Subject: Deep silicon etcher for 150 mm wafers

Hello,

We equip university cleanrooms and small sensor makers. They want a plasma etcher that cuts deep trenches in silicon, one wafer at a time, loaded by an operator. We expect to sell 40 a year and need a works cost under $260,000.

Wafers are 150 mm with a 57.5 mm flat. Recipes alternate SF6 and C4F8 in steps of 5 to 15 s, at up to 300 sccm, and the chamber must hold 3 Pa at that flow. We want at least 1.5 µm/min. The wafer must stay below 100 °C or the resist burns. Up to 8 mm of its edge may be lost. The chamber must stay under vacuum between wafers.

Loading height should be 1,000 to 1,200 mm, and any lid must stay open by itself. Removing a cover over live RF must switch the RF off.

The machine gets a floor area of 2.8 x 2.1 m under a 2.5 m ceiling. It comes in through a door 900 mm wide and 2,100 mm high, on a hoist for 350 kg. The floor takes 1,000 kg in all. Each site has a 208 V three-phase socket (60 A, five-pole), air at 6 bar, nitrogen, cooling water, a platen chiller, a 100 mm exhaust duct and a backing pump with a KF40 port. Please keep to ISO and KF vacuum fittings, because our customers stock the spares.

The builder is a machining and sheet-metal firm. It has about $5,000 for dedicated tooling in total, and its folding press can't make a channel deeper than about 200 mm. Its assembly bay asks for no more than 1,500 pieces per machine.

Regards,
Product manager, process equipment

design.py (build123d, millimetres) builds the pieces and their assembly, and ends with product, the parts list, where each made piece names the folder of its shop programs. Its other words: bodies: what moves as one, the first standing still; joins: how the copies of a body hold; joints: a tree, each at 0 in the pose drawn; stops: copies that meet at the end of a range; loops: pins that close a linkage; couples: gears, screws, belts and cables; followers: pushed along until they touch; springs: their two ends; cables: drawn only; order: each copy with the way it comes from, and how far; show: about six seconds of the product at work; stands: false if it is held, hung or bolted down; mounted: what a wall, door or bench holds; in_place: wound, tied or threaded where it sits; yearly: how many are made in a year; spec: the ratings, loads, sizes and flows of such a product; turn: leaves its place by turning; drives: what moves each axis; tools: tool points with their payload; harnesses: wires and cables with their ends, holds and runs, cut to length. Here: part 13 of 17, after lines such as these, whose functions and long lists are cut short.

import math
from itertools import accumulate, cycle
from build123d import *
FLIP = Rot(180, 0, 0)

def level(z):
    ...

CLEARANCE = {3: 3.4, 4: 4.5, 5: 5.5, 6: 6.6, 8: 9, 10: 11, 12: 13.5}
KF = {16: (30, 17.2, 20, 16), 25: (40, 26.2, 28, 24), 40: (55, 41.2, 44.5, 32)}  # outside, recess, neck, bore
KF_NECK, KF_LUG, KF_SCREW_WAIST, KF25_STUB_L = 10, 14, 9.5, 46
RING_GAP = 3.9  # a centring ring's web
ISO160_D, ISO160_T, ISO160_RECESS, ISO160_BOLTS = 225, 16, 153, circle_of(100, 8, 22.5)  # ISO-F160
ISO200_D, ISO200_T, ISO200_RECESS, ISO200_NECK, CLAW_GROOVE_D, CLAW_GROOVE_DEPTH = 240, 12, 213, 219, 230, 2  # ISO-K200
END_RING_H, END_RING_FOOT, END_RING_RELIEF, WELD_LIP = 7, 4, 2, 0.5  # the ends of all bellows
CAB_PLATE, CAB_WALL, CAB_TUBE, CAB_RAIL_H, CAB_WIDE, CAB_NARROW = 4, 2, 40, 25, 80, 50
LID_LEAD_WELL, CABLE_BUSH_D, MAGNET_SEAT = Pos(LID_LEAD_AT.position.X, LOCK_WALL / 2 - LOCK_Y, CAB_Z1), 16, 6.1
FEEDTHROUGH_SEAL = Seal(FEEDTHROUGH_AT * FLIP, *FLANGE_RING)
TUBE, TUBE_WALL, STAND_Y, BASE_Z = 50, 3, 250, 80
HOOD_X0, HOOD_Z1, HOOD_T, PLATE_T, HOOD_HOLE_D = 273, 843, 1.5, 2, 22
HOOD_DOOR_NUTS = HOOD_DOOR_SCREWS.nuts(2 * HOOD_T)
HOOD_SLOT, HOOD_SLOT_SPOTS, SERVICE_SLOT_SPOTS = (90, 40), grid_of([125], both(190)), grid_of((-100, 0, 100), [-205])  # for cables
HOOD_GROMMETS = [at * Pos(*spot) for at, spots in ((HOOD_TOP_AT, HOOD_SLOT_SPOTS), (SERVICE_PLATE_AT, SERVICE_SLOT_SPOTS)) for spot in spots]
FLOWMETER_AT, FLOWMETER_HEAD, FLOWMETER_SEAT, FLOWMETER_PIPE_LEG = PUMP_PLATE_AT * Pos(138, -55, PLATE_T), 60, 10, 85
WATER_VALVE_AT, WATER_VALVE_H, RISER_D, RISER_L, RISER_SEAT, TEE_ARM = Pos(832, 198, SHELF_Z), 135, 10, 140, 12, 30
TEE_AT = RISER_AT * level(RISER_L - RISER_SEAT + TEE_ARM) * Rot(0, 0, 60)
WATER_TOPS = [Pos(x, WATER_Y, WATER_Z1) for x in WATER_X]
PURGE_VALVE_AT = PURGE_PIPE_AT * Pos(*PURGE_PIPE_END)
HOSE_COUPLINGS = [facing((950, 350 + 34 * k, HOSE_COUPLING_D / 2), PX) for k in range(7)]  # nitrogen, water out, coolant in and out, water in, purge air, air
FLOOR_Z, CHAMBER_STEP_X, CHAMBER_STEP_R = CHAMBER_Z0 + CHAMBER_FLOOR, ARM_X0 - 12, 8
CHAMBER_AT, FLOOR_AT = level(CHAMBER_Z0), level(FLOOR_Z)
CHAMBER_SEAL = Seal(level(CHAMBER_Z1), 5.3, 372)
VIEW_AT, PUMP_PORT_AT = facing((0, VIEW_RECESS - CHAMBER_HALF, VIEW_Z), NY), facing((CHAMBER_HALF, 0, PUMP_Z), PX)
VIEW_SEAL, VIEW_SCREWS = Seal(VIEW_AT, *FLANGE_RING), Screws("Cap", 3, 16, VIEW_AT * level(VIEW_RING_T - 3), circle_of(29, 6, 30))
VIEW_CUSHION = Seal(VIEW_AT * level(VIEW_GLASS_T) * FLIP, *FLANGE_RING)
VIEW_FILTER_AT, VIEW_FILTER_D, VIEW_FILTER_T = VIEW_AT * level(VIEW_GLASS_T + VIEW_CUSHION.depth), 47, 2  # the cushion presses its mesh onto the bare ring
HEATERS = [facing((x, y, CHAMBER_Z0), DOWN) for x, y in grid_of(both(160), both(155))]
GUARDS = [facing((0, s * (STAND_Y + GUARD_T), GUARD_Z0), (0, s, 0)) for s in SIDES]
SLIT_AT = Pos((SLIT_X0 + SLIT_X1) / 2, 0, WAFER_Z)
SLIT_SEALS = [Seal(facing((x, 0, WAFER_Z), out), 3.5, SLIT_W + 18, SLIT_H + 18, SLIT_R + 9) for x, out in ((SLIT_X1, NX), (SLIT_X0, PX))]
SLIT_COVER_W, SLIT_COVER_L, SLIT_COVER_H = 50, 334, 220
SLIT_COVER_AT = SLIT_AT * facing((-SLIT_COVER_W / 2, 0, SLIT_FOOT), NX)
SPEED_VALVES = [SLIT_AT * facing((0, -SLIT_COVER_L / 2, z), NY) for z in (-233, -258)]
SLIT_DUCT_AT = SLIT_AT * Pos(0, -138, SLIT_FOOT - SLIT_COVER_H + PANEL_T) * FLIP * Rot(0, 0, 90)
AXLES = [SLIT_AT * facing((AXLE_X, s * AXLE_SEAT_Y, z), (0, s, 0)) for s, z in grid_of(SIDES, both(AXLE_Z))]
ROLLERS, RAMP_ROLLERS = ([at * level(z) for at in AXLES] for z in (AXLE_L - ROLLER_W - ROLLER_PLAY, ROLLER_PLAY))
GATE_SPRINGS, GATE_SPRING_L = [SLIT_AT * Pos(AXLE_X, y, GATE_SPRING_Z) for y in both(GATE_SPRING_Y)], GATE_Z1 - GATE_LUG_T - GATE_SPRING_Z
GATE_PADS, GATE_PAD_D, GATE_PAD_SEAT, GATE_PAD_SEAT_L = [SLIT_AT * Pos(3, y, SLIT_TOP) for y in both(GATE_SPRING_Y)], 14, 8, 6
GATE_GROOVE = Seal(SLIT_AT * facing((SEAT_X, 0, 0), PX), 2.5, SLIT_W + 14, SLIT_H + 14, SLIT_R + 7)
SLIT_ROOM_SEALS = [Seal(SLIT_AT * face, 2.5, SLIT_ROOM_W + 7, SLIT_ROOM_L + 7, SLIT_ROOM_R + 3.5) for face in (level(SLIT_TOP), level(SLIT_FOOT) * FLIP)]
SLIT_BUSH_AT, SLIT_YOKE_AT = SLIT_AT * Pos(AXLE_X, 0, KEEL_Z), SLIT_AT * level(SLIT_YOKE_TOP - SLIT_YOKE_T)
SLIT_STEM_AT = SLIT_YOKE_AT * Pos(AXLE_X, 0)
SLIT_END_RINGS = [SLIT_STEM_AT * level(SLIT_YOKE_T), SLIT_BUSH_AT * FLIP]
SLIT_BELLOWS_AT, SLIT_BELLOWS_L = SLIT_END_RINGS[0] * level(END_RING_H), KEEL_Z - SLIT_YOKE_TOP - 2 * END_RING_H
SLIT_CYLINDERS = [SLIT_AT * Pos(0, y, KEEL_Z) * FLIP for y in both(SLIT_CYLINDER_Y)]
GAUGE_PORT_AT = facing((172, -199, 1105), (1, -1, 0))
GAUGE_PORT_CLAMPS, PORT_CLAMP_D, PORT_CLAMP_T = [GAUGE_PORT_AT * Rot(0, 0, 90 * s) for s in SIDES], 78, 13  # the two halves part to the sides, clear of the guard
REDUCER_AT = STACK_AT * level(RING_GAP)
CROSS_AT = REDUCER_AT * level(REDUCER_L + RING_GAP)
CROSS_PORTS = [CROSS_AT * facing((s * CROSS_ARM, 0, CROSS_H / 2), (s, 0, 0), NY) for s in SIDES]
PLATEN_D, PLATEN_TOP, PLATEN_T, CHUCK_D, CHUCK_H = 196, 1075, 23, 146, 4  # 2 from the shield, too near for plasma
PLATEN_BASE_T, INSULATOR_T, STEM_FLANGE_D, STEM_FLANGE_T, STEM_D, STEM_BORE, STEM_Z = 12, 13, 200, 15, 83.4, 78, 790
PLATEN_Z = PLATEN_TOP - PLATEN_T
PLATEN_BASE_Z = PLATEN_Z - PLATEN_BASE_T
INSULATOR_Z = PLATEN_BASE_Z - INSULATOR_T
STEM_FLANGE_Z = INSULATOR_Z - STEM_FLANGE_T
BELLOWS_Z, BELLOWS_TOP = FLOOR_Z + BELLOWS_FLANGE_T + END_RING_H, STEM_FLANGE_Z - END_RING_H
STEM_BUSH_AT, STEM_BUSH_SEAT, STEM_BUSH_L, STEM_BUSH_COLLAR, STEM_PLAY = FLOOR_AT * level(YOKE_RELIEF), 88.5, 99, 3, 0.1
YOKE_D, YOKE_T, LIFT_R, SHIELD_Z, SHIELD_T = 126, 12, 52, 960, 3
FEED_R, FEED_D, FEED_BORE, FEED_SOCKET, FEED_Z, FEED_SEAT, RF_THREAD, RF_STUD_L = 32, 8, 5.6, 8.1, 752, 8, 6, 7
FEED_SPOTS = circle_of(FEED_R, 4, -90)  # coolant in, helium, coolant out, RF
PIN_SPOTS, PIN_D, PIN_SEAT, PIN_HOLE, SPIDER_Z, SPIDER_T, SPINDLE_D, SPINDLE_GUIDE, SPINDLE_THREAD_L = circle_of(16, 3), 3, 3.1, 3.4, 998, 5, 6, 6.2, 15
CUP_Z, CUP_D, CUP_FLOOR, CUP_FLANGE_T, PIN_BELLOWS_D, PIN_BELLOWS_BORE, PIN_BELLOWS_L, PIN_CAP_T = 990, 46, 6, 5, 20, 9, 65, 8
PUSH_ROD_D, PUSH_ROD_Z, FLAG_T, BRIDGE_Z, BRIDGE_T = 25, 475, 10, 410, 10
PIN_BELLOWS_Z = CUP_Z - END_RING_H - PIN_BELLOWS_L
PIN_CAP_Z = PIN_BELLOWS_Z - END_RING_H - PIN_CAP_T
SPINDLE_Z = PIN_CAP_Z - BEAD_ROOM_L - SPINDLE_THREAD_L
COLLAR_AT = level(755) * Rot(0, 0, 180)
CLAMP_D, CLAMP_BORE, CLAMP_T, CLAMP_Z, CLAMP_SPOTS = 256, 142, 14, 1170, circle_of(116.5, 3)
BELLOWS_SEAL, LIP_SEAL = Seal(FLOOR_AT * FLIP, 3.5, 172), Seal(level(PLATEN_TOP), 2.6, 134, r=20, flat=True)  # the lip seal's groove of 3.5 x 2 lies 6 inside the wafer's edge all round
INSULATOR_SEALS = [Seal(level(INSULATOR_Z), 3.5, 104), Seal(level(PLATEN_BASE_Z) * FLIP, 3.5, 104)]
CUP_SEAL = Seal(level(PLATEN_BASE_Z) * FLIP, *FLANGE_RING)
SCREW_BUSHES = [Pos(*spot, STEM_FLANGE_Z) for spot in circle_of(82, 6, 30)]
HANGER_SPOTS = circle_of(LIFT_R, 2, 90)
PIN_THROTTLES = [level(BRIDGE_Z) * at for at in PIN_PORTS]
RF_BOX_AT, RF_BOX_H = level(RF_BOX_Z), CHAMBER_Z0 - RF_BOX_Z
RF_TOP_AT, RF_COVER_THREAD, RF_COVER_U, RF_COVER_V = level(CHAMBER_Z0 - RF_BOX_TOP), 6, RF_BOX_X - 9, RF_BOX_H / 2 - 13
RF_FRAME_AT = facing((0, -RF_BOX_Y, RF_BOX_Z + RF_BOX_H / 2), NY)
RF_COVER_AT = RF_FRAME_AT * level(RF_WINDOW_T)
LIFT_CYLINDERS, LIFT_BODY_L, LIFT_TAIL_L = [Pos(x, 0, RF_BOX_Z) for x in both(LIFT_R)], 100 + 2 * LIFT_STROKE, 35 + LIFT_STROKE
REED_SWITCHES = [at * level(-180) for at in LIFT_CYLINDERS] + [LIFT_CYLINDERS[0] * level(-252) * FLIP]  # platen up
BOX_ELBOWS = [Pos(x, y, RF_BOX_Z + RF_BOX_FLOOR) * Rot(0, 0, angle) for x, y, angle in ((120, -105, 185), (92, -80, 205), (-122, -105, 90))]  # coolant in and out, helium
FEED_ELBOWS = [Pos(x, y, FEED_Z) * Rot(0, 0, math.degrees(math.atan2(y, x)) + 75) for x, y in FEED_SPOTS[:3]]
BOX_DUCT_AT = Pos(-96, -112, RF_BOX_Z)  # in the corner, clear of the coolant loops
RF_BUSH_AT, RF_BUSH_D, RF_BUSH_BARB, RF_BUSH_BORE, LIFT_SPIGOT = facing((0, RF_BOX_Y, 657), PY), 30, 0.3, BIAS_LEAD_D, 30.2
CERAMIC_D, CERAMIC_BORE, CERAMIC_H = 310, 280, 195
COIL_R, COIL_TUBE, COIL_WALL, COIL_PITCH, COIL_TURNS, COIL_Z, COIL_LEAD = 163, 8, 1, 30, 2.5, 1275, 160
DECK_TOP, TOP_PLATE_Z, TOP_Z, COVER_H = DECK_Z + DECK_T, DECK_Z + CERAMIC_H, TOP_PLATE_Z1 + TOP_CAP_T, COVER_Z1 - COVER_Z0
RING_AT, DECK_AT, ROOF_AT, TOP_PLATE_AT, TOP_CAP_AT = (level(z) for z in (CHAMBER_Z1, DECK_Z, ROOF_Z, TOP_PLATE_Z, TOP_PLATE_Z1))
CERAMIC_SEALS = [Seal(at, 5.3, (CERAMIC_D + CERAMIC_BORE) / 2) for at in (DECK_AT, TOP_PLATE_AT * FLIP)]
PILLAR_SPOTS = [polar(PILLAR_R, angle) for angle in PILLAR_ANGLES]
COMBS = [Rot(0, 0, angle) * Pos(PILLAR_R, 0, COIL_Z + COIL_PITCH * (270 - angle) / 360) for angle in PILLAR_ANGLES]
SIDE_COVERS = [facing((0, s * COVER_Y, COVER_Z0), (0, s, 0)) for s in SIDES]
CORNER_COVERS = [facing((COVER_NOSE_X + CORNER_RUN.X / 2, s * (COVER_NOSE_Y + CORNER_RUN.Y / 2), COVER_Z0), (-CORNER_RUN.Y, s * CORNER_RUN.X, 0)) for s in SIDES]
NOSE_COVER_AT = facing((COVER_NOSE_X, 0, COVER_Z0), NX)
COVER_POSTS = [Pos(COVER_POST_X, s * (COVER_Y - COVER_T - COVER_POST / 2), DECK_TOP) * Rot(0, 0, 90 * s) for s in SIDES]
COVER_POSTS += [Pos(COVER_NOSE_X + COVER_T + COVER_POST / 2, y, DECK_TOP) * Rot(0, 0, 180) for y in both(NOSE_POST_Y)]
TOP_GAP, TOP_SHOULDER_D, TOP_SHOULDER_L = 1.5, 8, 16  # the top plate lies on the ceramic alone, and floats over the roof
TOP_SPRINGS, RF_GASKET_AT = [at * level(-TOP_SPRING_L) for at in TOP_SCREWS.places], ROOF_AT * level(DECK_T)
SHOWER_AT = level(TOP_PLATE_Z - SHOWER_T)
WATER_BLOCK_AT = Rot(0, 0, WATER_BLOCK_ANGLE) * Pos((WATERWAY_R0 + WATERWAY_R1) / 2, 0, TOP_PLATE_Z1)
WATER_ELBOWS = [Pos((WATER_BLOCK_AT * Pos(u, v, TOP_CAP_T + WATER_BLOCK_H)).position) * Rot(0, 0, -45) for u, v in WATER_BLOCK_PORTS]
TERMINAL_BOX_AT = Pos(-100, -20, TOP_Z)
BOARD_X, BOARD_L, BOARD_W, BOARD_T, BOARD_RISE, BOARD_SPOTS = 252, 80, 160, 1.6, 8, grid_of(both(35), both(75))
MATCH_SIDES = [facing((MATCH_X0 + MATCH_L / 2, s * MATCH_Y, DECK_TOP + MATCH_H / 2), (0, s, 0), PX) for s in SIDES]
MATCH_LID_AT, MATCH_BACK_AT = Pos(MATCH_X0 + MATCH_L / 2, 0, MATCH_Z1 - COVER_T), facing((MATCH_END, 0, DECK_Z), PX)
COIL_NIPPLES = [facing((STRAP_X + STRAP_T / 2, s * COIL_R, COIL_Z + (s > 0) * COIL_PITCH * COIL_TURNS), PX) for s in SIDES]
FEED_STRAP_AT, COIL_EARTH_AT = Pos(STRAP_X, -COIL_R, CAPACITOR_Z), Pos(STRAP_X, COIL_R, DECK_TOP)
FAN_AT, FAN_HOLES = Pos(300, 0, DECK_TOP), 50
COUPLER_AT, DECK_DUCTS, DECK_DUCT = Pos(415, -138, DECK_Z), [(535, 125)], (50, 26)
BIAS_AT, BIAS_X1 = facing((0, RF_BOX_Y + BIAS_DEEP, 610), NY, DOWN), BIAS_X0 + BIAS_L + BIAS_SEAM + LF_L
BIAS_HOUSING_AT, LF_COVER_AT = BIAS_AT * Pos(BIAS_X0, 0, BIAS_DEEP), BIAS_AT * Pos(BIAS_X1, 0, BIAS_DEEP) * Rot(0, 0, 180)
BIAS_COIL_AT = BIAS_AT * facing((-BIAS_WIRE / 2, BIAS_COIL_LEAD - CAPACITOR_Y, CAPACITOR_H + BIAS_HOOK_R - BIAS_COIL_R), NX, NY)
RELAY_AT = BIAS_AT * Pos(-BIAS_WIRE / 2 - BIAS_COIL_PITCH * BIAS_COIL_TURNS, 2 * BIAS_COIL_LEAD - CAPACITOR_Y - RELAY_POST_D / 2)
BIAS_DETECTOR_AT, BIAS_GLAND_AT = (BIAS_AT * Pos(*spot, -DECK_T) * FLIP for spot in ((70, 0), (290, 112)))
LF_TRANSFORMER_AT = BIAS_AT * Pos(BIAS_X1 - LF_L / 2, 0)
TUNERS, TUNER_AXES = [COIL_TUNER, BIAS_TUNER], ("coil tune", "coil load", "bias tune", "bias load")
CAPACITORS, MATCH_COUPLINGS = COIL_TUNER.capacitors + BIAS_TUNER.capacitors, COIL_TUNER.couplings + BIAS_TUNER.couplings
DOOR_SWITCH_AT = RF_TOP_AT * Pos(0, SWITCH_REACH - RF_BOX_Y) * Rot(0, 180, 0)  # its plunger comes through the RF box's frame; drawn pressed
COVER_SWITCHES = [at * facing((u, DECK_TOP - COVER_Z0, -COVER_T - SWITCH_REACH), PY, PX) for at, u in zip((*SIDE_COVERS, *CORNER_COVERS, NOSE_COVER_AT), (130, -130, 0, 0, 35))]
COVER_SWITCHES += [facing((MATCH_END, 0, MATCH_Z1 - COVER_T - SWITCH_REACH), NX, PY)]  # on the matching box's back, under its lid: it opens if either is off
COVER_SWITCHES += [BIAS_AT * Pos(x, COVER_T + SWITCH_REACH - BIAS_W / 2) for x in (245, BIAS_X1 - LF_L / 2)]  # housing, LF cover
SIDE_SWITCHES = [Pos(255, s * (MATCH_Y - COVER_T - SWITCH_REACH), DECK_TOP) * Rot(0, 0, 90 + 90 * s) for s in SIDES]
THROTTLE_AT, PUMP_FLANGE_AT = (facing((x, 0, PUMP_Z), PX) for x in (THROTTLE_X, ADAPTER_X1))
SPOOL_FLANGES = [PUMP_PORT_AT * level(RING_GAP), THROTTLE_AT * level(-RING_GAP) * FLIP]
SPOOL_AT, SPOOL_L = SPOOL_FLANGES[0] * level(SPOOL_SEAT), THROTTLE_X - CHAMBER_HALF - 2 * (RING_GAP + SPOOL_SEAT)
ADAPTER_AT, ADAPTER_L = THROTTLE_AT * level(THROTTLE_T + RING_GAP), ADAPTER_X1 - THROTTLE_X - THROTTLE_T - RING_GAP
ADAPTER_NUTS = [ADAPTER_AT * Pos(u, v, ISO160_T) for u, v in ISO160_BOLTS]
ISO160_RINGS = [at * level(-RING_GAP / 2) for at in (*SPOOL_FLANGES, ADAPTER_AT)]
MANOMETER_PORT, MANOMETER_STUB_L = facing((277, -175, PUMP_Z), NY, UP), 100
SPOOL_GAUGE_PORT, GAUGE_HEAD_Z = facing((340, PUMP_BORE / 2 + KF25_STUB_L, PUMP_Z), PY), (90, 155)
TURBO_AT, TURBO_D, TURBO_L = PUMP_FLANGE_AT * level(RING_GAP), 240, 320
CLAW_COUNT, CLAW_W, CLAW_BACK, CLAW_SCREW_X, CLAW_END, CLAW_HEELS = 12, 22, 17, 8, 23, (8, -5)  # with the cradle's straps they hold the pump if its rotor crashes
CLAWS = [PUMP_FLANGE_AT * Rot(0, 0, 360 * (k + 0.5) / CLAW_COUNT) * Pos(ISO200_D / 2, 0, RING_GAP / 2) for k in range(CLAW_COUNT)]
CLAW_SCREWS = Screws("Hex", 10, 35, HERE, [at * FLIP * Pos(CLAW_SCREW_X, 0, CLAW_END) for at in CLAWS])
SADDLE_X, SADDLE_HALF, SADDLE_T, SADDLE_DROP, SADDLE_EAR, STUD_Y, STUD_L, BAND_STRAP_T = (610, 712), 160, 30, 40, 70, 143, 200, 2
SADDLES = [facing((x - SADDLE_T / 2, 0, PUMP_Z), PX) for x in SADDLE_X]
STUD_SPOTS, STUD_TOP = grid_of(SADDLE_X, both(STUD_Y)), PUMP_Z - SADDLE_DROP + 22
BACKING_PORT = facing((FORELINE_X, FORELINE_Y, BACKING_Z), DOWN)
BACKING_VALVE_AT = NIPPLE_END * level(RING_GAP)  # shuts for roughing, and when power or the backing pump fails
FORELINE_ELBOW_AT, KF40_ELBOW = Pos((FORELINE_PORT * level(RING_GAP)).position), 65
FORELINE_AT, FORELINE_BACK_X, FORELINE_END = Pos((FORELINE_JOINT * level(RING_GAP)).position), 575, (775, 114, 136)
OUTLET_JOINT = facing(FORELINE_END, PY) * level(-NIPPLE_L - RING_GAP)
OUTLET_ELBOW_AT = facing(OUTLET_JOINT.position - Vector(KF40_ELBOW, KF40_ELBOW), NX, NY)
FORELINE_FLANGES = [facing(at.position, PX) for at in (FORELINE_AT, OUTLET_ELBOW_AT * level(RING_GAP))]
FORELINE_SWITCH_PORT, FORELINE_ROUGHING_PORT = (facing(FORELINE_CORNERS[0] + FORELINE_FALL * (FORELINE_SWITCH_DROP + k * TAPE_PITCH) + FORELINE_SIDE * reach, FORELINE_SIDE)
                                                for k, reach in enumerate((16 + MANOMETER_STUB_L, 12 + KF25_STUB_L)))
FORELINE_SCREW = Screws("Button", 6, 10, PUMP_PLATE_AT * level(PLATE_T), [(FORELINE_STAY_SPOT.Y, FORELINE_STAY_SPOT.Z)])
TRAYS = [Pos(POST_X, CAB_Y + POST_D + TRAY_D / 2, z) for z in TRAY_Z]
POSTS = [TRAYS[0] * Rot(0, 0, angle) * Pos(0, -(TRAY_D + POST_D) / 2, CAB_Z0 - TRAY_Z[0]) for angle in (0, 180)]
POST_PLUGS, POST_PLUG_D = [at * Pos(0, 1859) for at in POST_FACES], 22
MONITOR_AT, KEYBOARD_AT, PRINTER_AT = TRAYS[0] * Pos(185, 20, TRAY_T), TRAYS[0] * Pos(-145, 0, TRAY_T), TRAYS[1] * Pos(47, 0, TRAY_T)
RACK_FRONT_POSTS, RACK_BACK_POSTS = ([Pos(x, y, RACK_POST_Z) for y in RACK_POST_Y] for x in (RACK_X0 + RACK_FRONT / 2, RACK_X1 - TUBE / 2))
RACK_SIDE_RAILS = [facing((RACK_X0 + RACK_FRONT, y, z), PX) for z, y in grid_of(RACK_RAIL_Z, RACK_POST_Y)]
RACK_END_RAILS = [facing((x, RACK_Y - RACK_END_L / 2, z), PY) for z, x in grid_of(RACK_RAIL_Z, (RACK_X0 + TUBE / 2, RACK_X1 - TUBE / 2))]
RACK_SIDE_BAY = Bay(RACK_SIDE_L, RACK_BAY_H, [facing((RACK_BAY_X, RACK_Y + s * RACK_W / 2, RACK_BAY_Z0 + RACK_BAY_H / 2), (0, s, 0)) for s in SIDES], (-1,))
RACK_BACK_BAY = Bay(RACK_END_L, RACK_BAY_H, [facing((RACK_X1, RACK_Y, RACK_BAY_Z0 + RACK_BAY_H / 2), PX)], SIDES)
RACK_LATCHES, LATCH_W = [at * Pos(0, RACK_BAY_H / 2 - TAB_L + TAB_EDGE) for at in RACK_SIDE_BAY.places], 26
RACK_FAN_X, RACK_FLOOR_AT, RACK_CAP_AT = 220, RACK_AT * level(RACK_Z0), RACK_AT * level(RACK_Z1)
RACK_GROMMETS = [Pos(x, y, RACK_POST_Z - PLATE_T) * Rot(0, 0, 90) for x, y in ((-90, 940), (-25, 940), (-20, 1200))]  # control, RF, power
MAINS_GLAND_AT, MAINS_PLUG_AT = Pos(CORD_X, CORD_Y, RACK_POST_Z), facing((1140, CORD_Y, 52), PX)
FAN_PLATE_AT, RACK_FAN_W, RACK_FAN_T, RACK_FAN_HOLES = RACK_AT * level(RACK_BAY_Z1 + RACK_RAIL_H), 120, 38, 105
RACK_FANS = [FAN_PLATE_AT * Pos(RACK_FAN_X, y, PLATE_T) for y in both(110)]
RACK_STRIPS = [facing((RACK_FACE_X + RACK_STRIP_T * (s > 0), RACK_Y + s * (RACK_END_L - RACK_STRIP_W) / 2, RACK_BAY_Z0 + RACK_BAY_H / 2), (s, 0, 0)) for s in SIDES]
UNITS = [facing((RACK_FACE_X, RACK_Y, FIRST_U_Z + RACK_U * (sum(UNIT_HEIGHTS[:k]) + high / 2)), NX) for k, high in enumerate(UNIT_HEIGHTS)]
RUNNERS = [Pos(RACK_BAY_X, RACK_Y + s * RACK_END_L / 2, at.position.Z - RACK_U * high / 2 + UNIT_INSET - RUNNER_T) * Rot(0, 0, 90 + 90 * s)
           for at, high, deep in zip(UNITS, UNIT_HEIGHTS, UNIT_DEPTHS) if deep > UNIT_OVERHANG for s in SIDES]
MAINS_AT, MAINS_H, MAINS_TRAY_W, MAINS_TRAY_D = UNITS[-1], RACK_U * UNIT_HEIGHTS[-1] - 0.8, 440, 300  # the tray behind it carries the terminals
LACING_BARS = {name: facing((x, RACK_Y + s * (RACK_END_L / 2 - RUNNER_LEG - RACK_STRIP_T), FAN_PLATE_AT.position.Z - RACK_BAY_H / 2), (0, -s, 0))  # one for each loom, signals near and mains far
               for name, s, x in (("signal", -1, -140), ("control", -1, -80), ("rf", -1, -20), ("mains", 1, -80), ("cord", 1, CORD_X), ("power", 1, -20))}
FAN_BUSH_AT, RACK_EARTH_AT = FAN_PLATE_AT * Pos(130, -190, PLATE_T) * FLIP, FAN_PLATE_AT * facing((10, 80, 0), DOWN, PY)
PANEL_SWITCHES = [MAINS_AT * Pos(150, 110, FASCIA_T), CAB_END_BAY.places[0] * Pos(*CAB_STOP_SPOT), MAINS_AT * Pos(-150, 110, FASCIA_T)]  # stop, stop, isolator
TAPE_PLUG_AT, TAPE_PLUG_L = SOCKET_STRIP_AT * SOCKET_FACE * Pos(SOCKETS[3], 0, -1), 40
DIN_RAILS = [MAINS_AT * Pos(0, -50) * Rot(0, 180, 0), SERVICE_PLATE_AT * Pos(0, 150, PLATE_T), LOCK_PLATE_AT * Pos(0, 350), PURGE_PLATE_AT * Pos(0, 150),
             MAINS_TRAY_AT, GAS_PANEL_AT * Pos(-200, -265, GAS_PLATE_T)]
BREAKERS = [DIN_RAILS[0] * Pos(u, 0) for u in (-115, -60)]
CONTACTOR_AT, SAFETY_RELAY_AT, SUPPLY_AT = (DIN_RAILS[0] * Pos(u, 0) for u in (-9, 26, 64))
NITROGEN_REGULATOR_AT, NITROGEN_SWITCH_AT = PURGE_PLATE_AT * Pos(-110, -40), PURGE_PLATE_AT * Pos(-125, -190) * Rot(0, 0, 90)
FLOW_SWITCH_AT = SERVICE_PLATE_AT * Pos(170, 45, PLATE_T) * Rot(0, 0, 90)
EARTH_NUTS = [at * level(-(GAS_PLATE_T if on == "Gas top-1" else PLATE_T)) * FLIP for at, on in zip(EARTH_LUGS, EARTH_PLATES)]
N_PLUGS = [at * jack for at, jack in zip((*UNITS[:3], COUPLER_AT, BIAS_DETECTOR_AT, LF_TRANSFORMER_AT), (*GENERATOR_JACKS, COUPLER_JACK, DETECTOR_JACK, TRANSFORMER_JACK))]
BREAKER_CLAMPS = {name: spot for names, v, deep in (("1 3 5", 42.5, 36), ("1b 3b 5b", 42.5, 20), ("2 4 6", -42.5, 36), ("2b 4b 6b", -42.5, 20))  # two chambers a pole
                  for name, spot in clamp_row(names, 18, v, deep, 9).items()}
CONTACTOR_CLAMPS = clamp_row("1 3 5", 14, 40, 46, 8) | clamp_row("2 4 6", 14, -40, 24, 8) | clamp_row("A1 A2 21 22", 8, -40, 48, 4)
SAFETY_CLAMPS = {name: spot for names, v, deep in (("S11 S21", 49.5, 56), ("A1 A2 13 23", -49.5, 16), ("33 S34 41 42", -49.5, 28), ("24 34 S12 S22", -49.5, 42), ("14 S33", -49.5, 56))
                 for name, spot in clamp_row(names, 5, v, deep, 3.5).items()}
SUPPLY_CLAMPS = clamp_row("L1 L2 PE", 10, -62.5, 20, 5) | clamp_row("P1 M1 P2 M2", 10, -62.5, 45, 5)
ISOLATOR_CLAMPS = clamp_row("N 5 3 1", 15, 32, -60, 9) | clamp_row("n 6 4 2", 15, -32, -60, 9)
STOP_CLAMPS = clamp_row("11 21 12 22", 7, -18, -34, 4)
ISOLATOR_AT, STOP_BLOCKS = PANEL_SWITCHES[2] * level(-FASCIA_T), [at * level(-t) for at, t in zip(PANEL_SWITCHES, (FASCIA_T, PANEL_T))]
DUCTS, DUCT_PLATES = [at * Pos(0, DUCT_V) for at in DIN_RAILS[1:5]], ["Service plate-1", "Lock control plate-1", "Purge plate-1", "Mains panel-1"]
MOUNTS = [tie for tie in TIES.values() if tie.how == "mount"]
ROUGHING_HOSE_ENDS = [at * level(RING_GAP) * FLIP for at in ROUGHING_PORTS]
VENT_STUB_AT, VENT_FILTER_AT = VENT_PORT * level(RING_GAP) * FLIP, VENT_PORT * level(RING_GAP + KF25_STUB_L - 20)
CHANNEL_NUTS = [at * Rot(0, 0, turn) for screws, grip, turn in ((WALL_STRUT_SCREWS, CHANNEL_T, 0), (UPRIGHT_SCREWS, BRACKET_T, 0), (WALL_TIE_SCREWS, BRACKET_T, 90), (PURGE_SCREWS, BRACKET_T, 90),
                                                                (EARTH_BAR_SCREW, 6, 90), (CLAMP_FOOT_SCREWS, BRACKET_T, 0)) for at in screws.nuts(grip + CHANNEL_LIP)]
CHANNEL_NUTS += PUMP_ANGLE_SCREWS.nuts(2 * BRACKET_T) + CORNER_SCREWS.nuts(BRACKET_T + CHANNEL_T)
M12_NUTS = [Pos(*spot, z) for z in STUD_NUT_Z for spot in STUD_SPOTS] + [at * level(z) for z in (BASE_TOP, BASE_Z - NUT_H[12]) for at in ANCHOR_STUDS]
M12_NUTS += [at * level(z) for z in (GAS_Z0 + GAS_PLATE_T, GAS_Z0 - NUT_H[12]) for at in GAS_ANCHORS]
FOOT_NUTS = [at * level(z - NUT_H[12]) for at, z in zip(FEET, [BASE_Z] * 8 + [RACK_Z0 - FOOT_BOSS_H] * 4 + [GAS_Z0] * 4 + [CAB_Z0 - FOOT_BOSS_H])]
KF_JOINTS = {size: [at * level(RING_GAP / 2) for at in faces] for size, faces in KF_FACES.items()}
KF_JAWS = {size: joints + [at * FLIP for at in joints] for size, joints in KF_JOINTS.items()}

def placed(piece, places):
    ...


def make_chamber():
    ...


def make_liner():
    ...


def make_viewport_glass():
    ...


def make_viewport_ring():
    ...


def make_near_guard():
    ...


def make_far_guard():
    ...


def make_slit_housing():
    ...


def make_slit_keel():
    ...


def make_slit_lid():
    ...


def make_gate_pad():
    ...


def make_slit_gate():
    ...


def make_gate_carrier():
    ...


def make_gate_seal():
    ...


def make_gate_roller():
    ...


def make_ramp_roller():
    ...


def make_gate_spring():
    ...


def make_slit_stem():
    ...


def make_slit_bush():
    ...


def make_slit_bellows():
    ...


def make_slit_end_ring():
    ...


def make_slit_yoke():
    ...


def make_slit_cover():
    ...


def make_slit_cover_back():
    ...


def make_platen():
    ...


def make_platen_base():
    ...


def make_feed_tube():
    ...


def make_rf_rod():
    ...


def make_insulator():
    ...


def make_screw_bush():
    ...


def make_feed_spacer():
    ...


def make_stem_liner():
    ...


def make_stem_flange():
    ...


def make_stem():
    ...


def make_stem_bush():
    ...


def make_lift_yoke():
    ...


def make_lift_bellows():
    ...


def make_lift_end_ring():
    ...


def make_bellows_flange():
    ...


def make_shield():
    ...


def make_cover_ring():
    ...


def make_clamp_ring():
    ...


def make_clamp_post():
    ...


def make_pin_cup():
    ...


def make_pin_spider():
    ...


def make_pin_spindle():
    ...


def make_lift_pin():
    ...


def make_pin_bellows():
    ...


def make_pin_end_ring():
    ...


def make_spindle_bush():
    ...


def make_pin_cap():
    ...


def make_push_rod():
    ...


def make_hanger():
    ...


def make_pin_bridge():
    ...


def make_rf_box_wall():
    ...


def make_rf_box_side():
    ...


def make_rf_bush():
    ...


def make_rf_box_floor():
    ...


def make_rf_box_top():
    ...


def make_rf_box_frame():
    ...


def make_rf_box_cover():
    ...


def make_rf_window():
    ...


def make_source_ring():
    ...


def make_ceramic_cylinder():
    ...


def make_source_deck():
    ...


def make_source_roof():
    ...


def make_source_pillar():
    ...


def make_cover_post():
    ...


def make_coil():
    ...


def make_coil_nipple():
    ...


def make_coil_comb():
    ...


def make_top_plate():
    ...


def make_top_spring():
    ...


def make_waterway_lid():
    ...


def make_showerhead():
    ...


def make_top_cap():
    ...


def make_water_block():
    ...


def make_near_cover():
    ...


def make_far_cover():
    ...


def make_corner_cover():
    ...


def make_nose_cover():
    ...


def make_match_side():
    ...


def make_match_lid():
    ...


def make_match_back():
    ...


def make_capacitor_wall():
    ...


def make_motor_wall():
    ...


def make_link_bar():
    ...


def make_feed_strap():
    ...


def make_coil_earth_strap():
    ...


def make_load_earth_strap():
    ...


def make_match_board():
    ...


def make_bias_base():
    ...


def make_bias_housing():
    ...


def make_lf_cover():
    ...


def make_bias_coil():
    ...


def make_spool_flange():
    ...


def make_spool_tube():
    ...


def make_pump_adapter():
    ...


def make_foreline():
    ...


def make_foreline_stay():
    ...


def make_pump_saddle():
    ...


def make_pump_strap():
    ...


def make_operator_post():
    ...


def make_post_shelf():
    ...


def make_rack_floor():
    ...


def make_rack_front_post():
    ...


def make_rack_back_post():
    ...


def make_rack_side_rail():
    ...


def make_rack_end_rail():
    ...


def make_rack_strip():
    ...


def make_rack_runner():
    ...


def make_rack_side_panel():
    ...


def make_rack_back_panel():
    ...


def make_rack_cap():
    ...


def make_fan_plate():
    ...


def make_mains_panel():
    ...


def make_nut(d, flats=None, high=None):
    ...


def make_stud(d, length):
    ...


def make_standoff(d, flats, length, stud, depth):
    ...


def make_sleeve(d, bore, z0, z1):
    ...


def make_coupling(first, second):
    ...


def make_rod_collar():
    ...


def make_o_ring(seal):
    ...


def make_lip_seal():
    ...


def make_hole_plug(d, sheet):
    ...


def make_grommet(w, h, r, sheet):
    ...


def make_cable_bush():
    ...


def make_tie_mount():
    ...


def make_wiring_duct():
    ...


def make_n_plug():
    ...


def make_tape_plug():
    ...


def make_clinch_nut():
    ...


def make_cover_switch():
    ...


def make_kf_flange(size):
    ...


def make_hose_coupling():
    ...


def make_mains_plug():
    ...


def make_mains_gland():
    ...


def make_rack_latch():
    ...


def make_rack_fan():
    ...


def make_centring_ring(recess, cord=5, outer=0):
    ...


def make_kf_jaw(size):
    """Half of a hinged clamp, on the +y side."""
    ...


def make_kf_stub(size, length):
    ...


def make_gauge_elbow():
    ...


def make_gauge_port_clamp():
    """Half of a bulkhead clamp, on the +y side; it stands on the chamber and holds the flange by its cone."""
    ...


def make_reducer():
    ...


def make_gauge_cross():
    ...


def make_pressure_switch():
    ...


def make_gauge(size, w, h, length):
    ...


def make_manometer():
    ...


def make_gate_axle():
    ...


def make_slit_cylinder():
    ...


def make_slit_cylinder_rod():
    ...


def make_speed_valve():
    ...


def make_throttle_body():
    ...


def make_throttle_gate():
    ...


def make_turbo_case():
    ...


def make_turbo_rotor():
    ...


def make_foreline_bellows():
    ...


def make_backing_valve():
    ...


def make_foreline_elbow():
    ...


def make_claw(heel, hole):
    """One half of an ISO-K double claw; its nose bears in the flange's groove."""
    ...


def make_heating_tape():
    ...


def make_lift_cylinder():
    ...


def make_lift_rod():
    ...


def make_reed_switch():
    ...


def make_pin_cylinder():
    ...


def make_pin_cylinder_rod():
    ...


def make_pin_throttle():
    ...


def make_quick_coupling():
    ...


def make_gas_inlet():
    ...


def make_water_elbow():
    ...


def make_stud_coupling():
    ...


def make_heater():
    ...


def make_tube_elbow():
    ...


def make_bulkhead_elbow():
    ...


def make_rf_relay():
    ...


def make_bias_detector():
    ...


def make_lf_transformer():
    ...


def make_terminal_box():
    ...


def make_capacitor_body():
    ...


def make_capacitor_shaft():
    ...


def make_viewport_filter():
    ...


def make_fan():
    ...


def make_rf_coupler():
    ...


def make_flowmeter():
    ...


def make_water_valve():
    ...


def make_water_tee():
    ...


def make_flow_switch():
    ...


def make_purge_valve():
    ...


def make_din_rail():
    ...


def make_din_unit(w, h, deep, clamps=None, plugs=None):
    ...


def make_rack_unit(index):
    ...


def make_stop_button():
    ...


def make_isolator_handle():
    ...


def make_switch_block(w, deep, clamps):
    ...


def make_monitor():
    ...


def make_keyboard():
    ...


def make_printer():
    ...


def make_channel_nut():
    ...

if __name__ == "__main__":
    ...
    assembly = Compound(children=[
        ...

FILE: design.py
        WATER_TOPS[1] * make_quick_coupling(),  # Quick coupling-1
        FLOWMETER_AT * make_flowmeter(),  # Flowmeter-1
        WATER_VALVE_AT * make_water_valve(),  # Water valve-1
        TEE_AT * make_water_tee(),  # Water tee-1
        *placed(make_flow_switch(), [FLOW_SWITCH_AT, NITROGEN_SWITCH_AT]),  # Flow switch
        PURGE_VALVE_AT * make_purge_valve(),  # Purge valve-1
        *placed(make_hose_coupling(), HOSE_COUPLINGS),  # Hose coupling
        *placed(make_grommet(*HOOD_SLOT, HOOD_SLOT[1] / 2, PLATE_T), HOOD_GROMMETS + RACK_GROMMETS),  # Hood grommet
        *placed(make_cable_bush(), [LID_LEAD_WELL * level(-CAB_PLATE), SLIT_DUCT_AT, BOX_DUCT_AT, FAN_BUSH_AT]),  # Cable bush
        CHAMBER_AT * make_chamber(),  # Chamber-1
        FLOOR_AT * make_liner(),  # Liner-1
        VIEW_AT * make_viewport_glass(),  # Viewport glass-1
        VIEW_AT * make_viewport_ring(),  # Viewport ring-1
        VIEW_FILTER_AT * make_viewport_filter(),  # Viewport filter-1
        GUARDS[0] * make_near_guard(),  # Near guard-1
        GUARDS[1] * make_far_guard(),  # Far guard-1
        CHAMBER_SEAL.middle * make_o_ring(CHAMBER_SEAL),  # Chamber seal-1
        *placed(make_o_ring(VIEW_SEAL), [seal.middle for seal in (VIEW_SEAL, VIEW_CUSHION, CUP_SEAL, FEEDTHROUGH_SEAL)]),  # Flange seal
        *placed(make_heater(), HEATERS),  # Heater
        SLIT_AT * make_slit_housing(),  # Slit housing-1
        SLIT_AT * make_slit_lid(),  # Slit lid-1
        *placed(make_o_ring(SLIT_ROOM_SEALS[0]), [seal.middle for seal in SLIT_ROOM_SEALS]),  # Slit room seal
        *placed(make_gate_pad(), GATE_PADS),  # Gate pad
        SLIT_AT * make_slit_gate(),  # Slit gate-1
        GATE_GROOVE.at * make_gate_seal(),  # Gate seal-1
        SLIT_AT * make_gate_carrier(),  # Gate carrier-1
        *placed(make_gate_axle(), AXLES),  # Gate axle
        *placed(make_gate_roller(), ROLLERS),  # Gate roller
        *placed(make_ramp_roller(), RAMP_ROLLERS),  # Ramp roller
        *placed(make_gate_spring(), GATE_SPRINGS),  # Gate spring
        SLIT_STEM_AT * make_slit_stem(),  # Slit stem-1
        SLIT_BUSH_AT * make_slit_bush(),  # Slit bush-1
        SLIT_AT * make_slit_keel(),  # Slit keel-1
        SLIT_BELLOWS_AT * make_slit_bellows(),  # Slit bellows-1
        *placed(make_slit_end_ring(), SLIT_END_RINGS),  # Slit end ring
        SLIT_YOKE_AT * make_slit_yoke(),  # Slit yoke-1
        *placed(make_slit_cylinder(), SLIT_CYLINDERS),  # Slit cylinder
        *placed(make_slit_cylinder_rod(), SLIT_CYLINDERS),  # Slit cylinder rod
        SLIT_COVER_AT * make_slit_cover(),  # Slit cover-1
        SLIT_COVER_AT * level(-SLIT_COVER_W) * make_slit_cover_back(),  # Slit cover back-1
        *placed(make_speed_valve(), SPEED_VALVES),  # Speed valve
        *placed(make_o_ring(SLIT_SEALS[0]), [seal.middle for seal in SLIT_SEALS]),  # Slit seal
        GAUGE_PORT_AT * make_gauge_elbow(),  # Gauge elbow-1
        *placed(make_gauge_port_clamp(), GAUGE_PORT_CLAMPS),  # Gauge port clamp
        REDUCER_AT * make_reducer(),  # Reducer-1
        CROSS_AT * make_gauge_cross(),  # Gauge cross-1
        *placed(make_pressure_switch(), [at * level(RING_GAP) for at in (CROSS_PORTS[0], FORELINE_SWITCH_PORT)]),  # Pressure switch
        CROSS_PORTS[1] * level(RING_GAP) * make_gauge(16, 50, 56, 107),  # Chamber gauge-1
        *placed(make_kf_stub(16, MANOMETER_STUB_L), [MANOMETER_PORT, FORELINE_SWITCH_PORT]),  # Manometer port
        MANOMETER_PORT * level(RING_GAP) * make_manometer(),  # Manometer-1
        *placed(make_centring_ring(KF[16][1]), KF_JOINTS[16]),  # KF16 ring
        *placed(make_centring_ring(KF[25][1]), KF_JOINTS[25]),  # KF25 ring
        *placed(make_centring_ring(KF[40][1]), [*KF_JOINTS[40], GAUGE_PORT_AT * level(RING_GAP / 2)]),  # KF40 ring
        *placed(make_kf_jaw(16), KF_JAWS[16]),  # KF16 jaw
        *placed(make_kf_jaw(25), KF_JAWS[25]),  # KF25 jaw
        *placed(make_kf_jaw(40), KF_JAWS[40]),  # KF40 jaw
        level(PLATEN_Z) * make_platen(),  # Platen-1
        level(PLATEN_BASE_Z) * make_platen_base(),  # Platen base-1
        *placed(make_feed_tube(), [Pos(*spot, FEED_Z) for spot in FEED_SPOTS[:3]]),  # Feed tube
        Pos(*FEED_SPOTS[3], FEED_Z) * make_rf_rod(),  # RF rod-1
        level(INSULATOR_Z) * make_insulator(),  # Insulator-1
        *placed(make_screw_bush(), SCREW_BUSHES),  # Screw bush
        level(STEM_Z) * make_feed_spacer(),  # Feed spacer-1
        STEM_BUSH_AT * make_stem_bush(),  # Stem bush-1
        level(STEM_Z) * make_stem_liner(),  # Stem liner-1
        level(STEM_FLANGE_Z) * make_stem_flange(),  # Stem flange-1
        level(STEM_Z) * make_stem(),  # Stem-1
        level(STEM_Z - YOKE_T) * make_lift_yoke(),  # Lift yoke-1
        level(BELLOWS_Z) * make_lift_bellows(),  # Lift bellows-1
        *placed(make_lift_end_ring(), [level(BELLOWS_Z - END_RING_H), level(STEM_FLANGE_Z) * FLIP]),  # Lift end ring
        FLOOR_AT * make_bellows_flange(),  # Bellows flange-1
        level(SHIELD_Z) * make_shield(),  # Shield-1
        level(PLATEN_TOP - CHUCK_H) * make_cover_ring(),  # Cover ring-1
        level(CLAMP_Z) * make_clamp_ring(),  # Clamp ring-1
        *placed(make_clamp_post(), [Pos(*spot, FLOOR_Z) for spot in CLAMP_SPOTS]),  # Clamp post
        level(CUP_Z) * make_pin_cup(),  # Pin cup-1
        level(SPIDER_Z) * make_pin_spider(),  # Pin spider-1
        level(SPINDLE_Z) * make_pin_spindle(),  # Pin spindle-1
        *placed(make_lift_pin(), [Pos(*spot, SPIDER_Z + 1) for spot in PIN_SPOTS]),  # Lift pin
        level(PIN_BELLOWS_Z) * make_pin_bellows(),  # Pin bellows-1
        *placed(make_pin_end_ring(), [level(CUP_Z) * FLIP, level(PIN_BELLOWS_Z - END_RING_H)]),  # Pin end ring
        level(CUP_Z) * make_spindle_bush(),  # Spindle bush-1
        level(PIN_CAP_Z) * make_pin_cap(),  # Pin cap-1
        level(PUSH_ROD_Z) * make_push_rod(),  # Push rod-1
        *placed(make_pin_throttle(), PIN_THROTTLES),  # Pin throttle
        *placed(make_hanger(), [Pos(*spot, BRIDGE_Z + BRIDGE_T) for spot in HANGER_SPOTS]),  # Hanger
        level(BRIDGE_Z) * make_pin_bridge(),  # Pin bridge-1
        COLLAR_AT * make_rod_collar(),  # Rod collar-1
        BELLOWS_SEAL.middle * make_o_ring(BELLOWS_SEAL),  # Bellows seal-1
        LIP_SEAL.at * make_lip_seal(),  # Lip seal-1
        *placed(make_o_ring(INSULATOR_SEALS[0]), [seal.middle for seal in INSULATOR_SEALS]),  # Insulator seal
        *placed(make_lift_cylinder(), LIFT_CYLINDERS),  # Lift cylinder
        *placed(make_lift_rod(), LIFT_CYLINDERS),  # Lift rod
        level(BRIDGE_Z) * make_pin_cylinder(),  # Pin cylinder-1
        level(BRIDGE_Z) * make_pin_cylinder_rod(),  # Pin cylinder rod-1
        *placed(make_reed_switch(), REED_SWITCHES),  # Reed switch
        RF_BOX_AT * make_rf_box_wall(),  # RF box wall-1
        RF_BOX_AT * make_rf_box_side(),  # RF box side-1
        RF_BOX_AT * make_rf_box_floor(),  # RF box floor-1
        RF_TOP_AT * make_rf_box_top(),  # RF box top-1
        RF_FRAME_AT * make_rf_box_frame(),  # RF box frame-1
        RF_FRAME_AT * make_rf_window(),  # RF window-1
        RF_COVER_AT * make_rf_box_cover(),  # RF box cover-1

        RF_BUSH_AT * make_rf_bush(),  # RF bush-1
        *placed(make_tube_elbow(), FEED_ELBOWS),  # Tube elbow
        *placed(make_bulkhead_elbow(), BOX_ELBOWS),  # Bulkhead elbow
        RING_AT * make_source_ring(),  # Source ring-1
        DECK_AT * make_ceramic_cylinder(),  # Ceramic cylinder-1
        DECK_AT * make_source_deck(),  # Source deck-1
        ROOF_AT * make_source_roof(),  # Source roof-1
        *placed(make_source_pillar(), [Pos(*spot, DECK_TOP) for spot in PILLAR_SPOTS]),  # Source pillar
        *placed(make_cover_post(), COVER_POSTS),  # Cover post
        level(COIL_Z) * make_coil(),  # Coil-1
        *placed(make_coil_comb(), COMBS),  # Coil comb
        *placed(make_coil_nipple(), COIL_NIPPLES),  # Coil nipple
        TOP_PLATE_AT * make_top_plate(),  # Top plate-1
        *placed(make_top_spring(), TOP_SPRINGS),  # Top spring
        RF_GASKET_AT * make_sleeve(CERAMIC_D + 26, CERAMIC_D + 17, 0, TOP_GAP),  # RF gasket-1
        TOP_CAP_AT * make_waterway_lid(),  # Waterway lid-1
        SHOWER_AT * make_showerhead(),  # Showerhead-1
        TOP_CAP_AT * make_top_cap(),  # Top cap-1
        WATER_BLOCK_AT * make_water_block(),  # Water block-1
        SIDE_COVERS[0] * make_near_cover(),  # Near cover-1
        SIDE_COVERS[1] * make_far_cover(),  # Far cover-1
        *placed(make_corner_cover(), CORNER_COVERS),  # Corner cover
        NOSE_COVER_AT * make_nose_cover(),  # Nose cover-1
        *placed(make_o_ring(CERAMIC_SEALS[0]), [seal.middle for seal in CERAMIC_SEALS]),  # Ceramic seal
        TOP_CAP_AT * make_gas_inlet(),  # Gas inlet-1
        *placed(make_stud_coupling(), WATER_ELBOWS),  # Stud coupling
        *placed(make_water_elbow(), WATER_ELBOWS),  # Water elbow
        *placed(make_cover_switch(), [*COVER_SWITCHES, *SIDE_SWITCHES, DOOR_SWITCH_AT]),  # Cover switch
        TERMINAL_BOX_AT * make_terminal_box(),  # Terminal box-1
        *placed(make_match_side(), MATCH_SIDES),  # Match side
        MATCH_LID_AT * make_match_lid(),  # Match lid-1
        MATCH_BACK_AT * make_match_back(),  # Match back-1
        *placed(make_capacitor_wall(), [tuner.capacitor_wall for tuner in TUNERS]),  # Capacitor wall
        *placed(make_motor_wall(), [tuner.motor_wall for tuner in TUNERS]),  # Motor wall
        *placed(make_link_bar(), [tuner.link_bar for tuner in TUNERS]),  # Link bar
        FEED_STRAP_AT * make_feed_strap(),  # Feed strap-1
        COIL_EARTH_AT * make_coil_earth_strap(),  # Coil earth strap-1
        *placed(make_load_earth_strap(), [tuner.earth_strap for tuner in TUNERS]),  # Load earth strap
        *placed(make_match_board(), [tuner.board for tuner in TUNERS]),  # Match board
        *placed(make_capacitor_body(), CAPACITORS),  # Capacitor body
        *placed(make_capacitor_shaft(), CAPACITORS),  # Capacitor shaft
        *placed(make_coupling(6, 8), MATCH_COUPLINGS),  # Match coupling
        *placed(make_standoff(3, 5.5, BOARD_RISE, 6, 6), [tuner.board * Pos(*spot, -BOARD_RISE) for tuner in TUNERS for spot in BOARD_SPOTS]),  # Board standoff
        FAN_AT * make_fan(),  # Fan-1
        COUPLER_AT * make_rf_coupler(),  # RF coupler-1
        BIAS_AT * make_bias_base(),  # Bias base-1
        BIAS_HOUSING_AT * make_bias_housing(),  # Bias housing-1
        LF_COVER_AT * make_lf_cover(),  # LF cover-1
        BIAS_COIL_AT * make_bias_coil(),  # Bias coil-1
        RELAY_AT * make_rf_relay(),  # RF relay-1
        BIAS_DETECTOR_AT * make_bias_detector(),  # Bias detector-1
        LF_TRANSFORMER_AT * make_lf_transformer(),  # LF transformer-1
        *placed(make_spool_flange(), [*SPOOL_FLANGES, ADAPTER_AT]),  # Spool flange
        SPOOL_AT * make_spool_tube(),  # Spool tube-1
        ADAPTER_AT * make_pump_adapter(),  # Pump adapter-1
        *placed(make_pump_saddle(), SADDLES),  # Pump saddle
        *placed(make_pump_strap(), SADDLES),  # Pump strap
        THROTTLE_AT * make_throttle_body(),  # Throttle body-1
        THROTTLE_AT * make_throttle_gate(),  # Throttle gate-1
        *placed(make_centring_ring(ISO160_RECESS), ISO160_RINGS),  # ISO160 ring
        TURBO_AT * level(-RING_GAP / 2) * make_centring_ring(ISO200_RECESS, outer=ISO200_D),  # ISO200 ring-1
        *placed(make_stud(10, 42), [at * level(10) for at in ADAPTER_NUTS]),  # Adapter stud
        *placed(make_nut(10), ADAPTER_NUTS),  # Nut M10
        *placed(make_stud(12, STUD_L), [Pos(*spot, STUD_TOP) for spot in STUD_SPOTS]),  # Cradle stud
        *placed(make_nut(12), M12_NUTS + FOOT_NUTS),  # Nut M12
        *placed(make_channel_nut(), CHANNEL_NUTS),  # Channel nut
        TURBO_AT * make_turbo_case(),  # Turbo case-1
        TURBO_AT * make_turbo_rotor(),  # Turbo rotor-1
        *placed(make_claw(CLAW_HEELS[0], CLEARANCE[CLAW_SCREWS.d]), [at * FLIP for at in CLAWS]),  # Plain claw
        *placed(make_claw(CLAW_HEELS[1], CLAW_SCREWS.d), CLAWS),  # Tapped claw
        *placed(make_foreline_bellows(), [at * level(RING_GAP) for at in (BACKING_PORT, OUTLET_JOINT)]),  # Foreline bellows
        BACKING_VALVE_AT * make_backing_valve(),  # Backing valve-1
        *placed(make_foreline_elbow(), [FORELINE_ELBOW_AT, OUTLET_ELBOW_AT]),  # Foreline elbow
        FORELINE_AT * make_foreline(),  # Foreline-1
        FORELINE_AT * make_heating_tape(),  # Heating tape-1
        *placed(make_kf_stub(25, KF25_STUB_L), [FORELINE_ROUGHING_PORT, SPOOL_GAUGE_PORT, *ROUGHING_HOSE_ENDS, VENT_STUB_AT]),  # KF25 stub
        *placed(make_kf_flange(40), FORELINE_FLANGES),  # Foreline flange
        FORELINE_SCREW.places[0] * make_foreline_stay(),  # Foreline stay-1
        *placed(make_operator_post(), POSTS),  # Operator post
        *placed(make_post_shelf(), TRAYS),  # Post shelf
        *placed(make_hole_plug(POST_PLUG_D, TUBE_WALL), POST_PLUGS),  # Post plug
        MONITOR_AT * make_monitor(),  # Monitor-1
        KEYBOARD_AT * make_keyboard(),  # Keyboard-1
        PRINTER_AT * make_printer(),  # Printer-1
        RACK_FLOOR_AT * make_rack_floor(),  # Rack floor-1
        *placed(make_rack_front_post(), RACK_FRONT_POSTS),  # Rack front post
        *placed(make_rack_back_post(), RACK_BACK_POSTS),  # Rack back post
        *placed(make_rack_side_rail(), RACK_SIDE_RAILS),  # Rack side rail
        *placed(make_rack_end_rail(), RACK_END_RAILS),  # Rack end rail
        *placed(make_rack_strip(), [*RACK_STRIPS, *LACING_BARS.values()]),  # Rack strip
        *placed(make_rack_runner(), RUNNERS),  # Rack runner
        *placed(make_rack_side_panel(), RACK_SIDE_BAY.places),  # Rack side panel
        *placed(make_rack_latch(), RACK_LATCHES),  # Rack latch
        RACK_BACK_BAY.places[0] * make_rack_back_panel(),  # Rack back panel-1
        RACK_CAP_AT * make_rack_cap(),  # Rack cap-1
        FAN_PLATE_AT * make_fan_plate(),  # Fan plate-1
        *placed(make_rack_fan(), RACK_FANS),  # Rack fan
        MAINS_GLAND_AT * make_mains_gland(),  # Mains gland-1
        MAINS_PLUG_AT * make_mains_plug(),  # Mains plug-1
        *placed(make_tie_mount(), [tie.at for tie in MOUNTS]),  # Tie mount
        *placed(make_wiring_duct(), DUCTS),  # Wiring duct
        *placed(make_n_plug(), N_PLUGS),  # N plug
        TAPE_PLUG_AT * make_tape_plug(),  # Tape plug-1
        *placed(make_clinch_nut(), HOOD_DOOR_NUTS + EARTH_NUTS),  # Clinch nut
        MAINS_AT * make_mains_panel(),  # Mains panel-1
        UNITS[0] * make_rack_unit(0),  # Coil generator-1
        UNITS[1] * make_rack_unit(1),  # Bias generator-1
        UNITS[2] * make_rack_unit(2),  # LF generator-1
        UNITS[3] * make_rack_unit(3),  # Turbo controller-1
        UNITS[4] * make_rack_unit(4),  # Pressure controller-1
        UNITS[5] * make_rack_unit(5),  # Computer-1
        UNITS[6] * make_rack_unit(6),  # Controller-1
        *placed(make_stop_button(), PANEL_SWITCHES[:2]),  # Stop button
        *placed(make_switch_block(36, 45, STOP_CLAMPS), STOP_BLOCKS),  # Stop contacts
        PANEL_SWITCHES[2] * make_isolator_handle(),  # Isolator handle-1
        ISOLATOR_AT * make_switch_block(64, 75, ISOLATOR_CLAMPS),  # Isolator-1
        *placed(make_din_rail(), DIN_RAILS),  # Top-hat rail
        *placed(make_din_unit(54, 85, 73, BREAKER_CLAMPS), BREAKERS),  # Breaker
        CONTACTOR_AT * make_din_unit(45, 80, 90, CONTACTOR_CLAMPS),  # Contactor-1
        SAFETY_RELAY_AT * make_din_unit(22.5, 99, 115, SAFETY_CLAMPS),  # Safety relay-1
        SUPPLY_AT * make_din_unit(50, 125, 125, SUPPLY_CLAMPS),  # Power supply-1
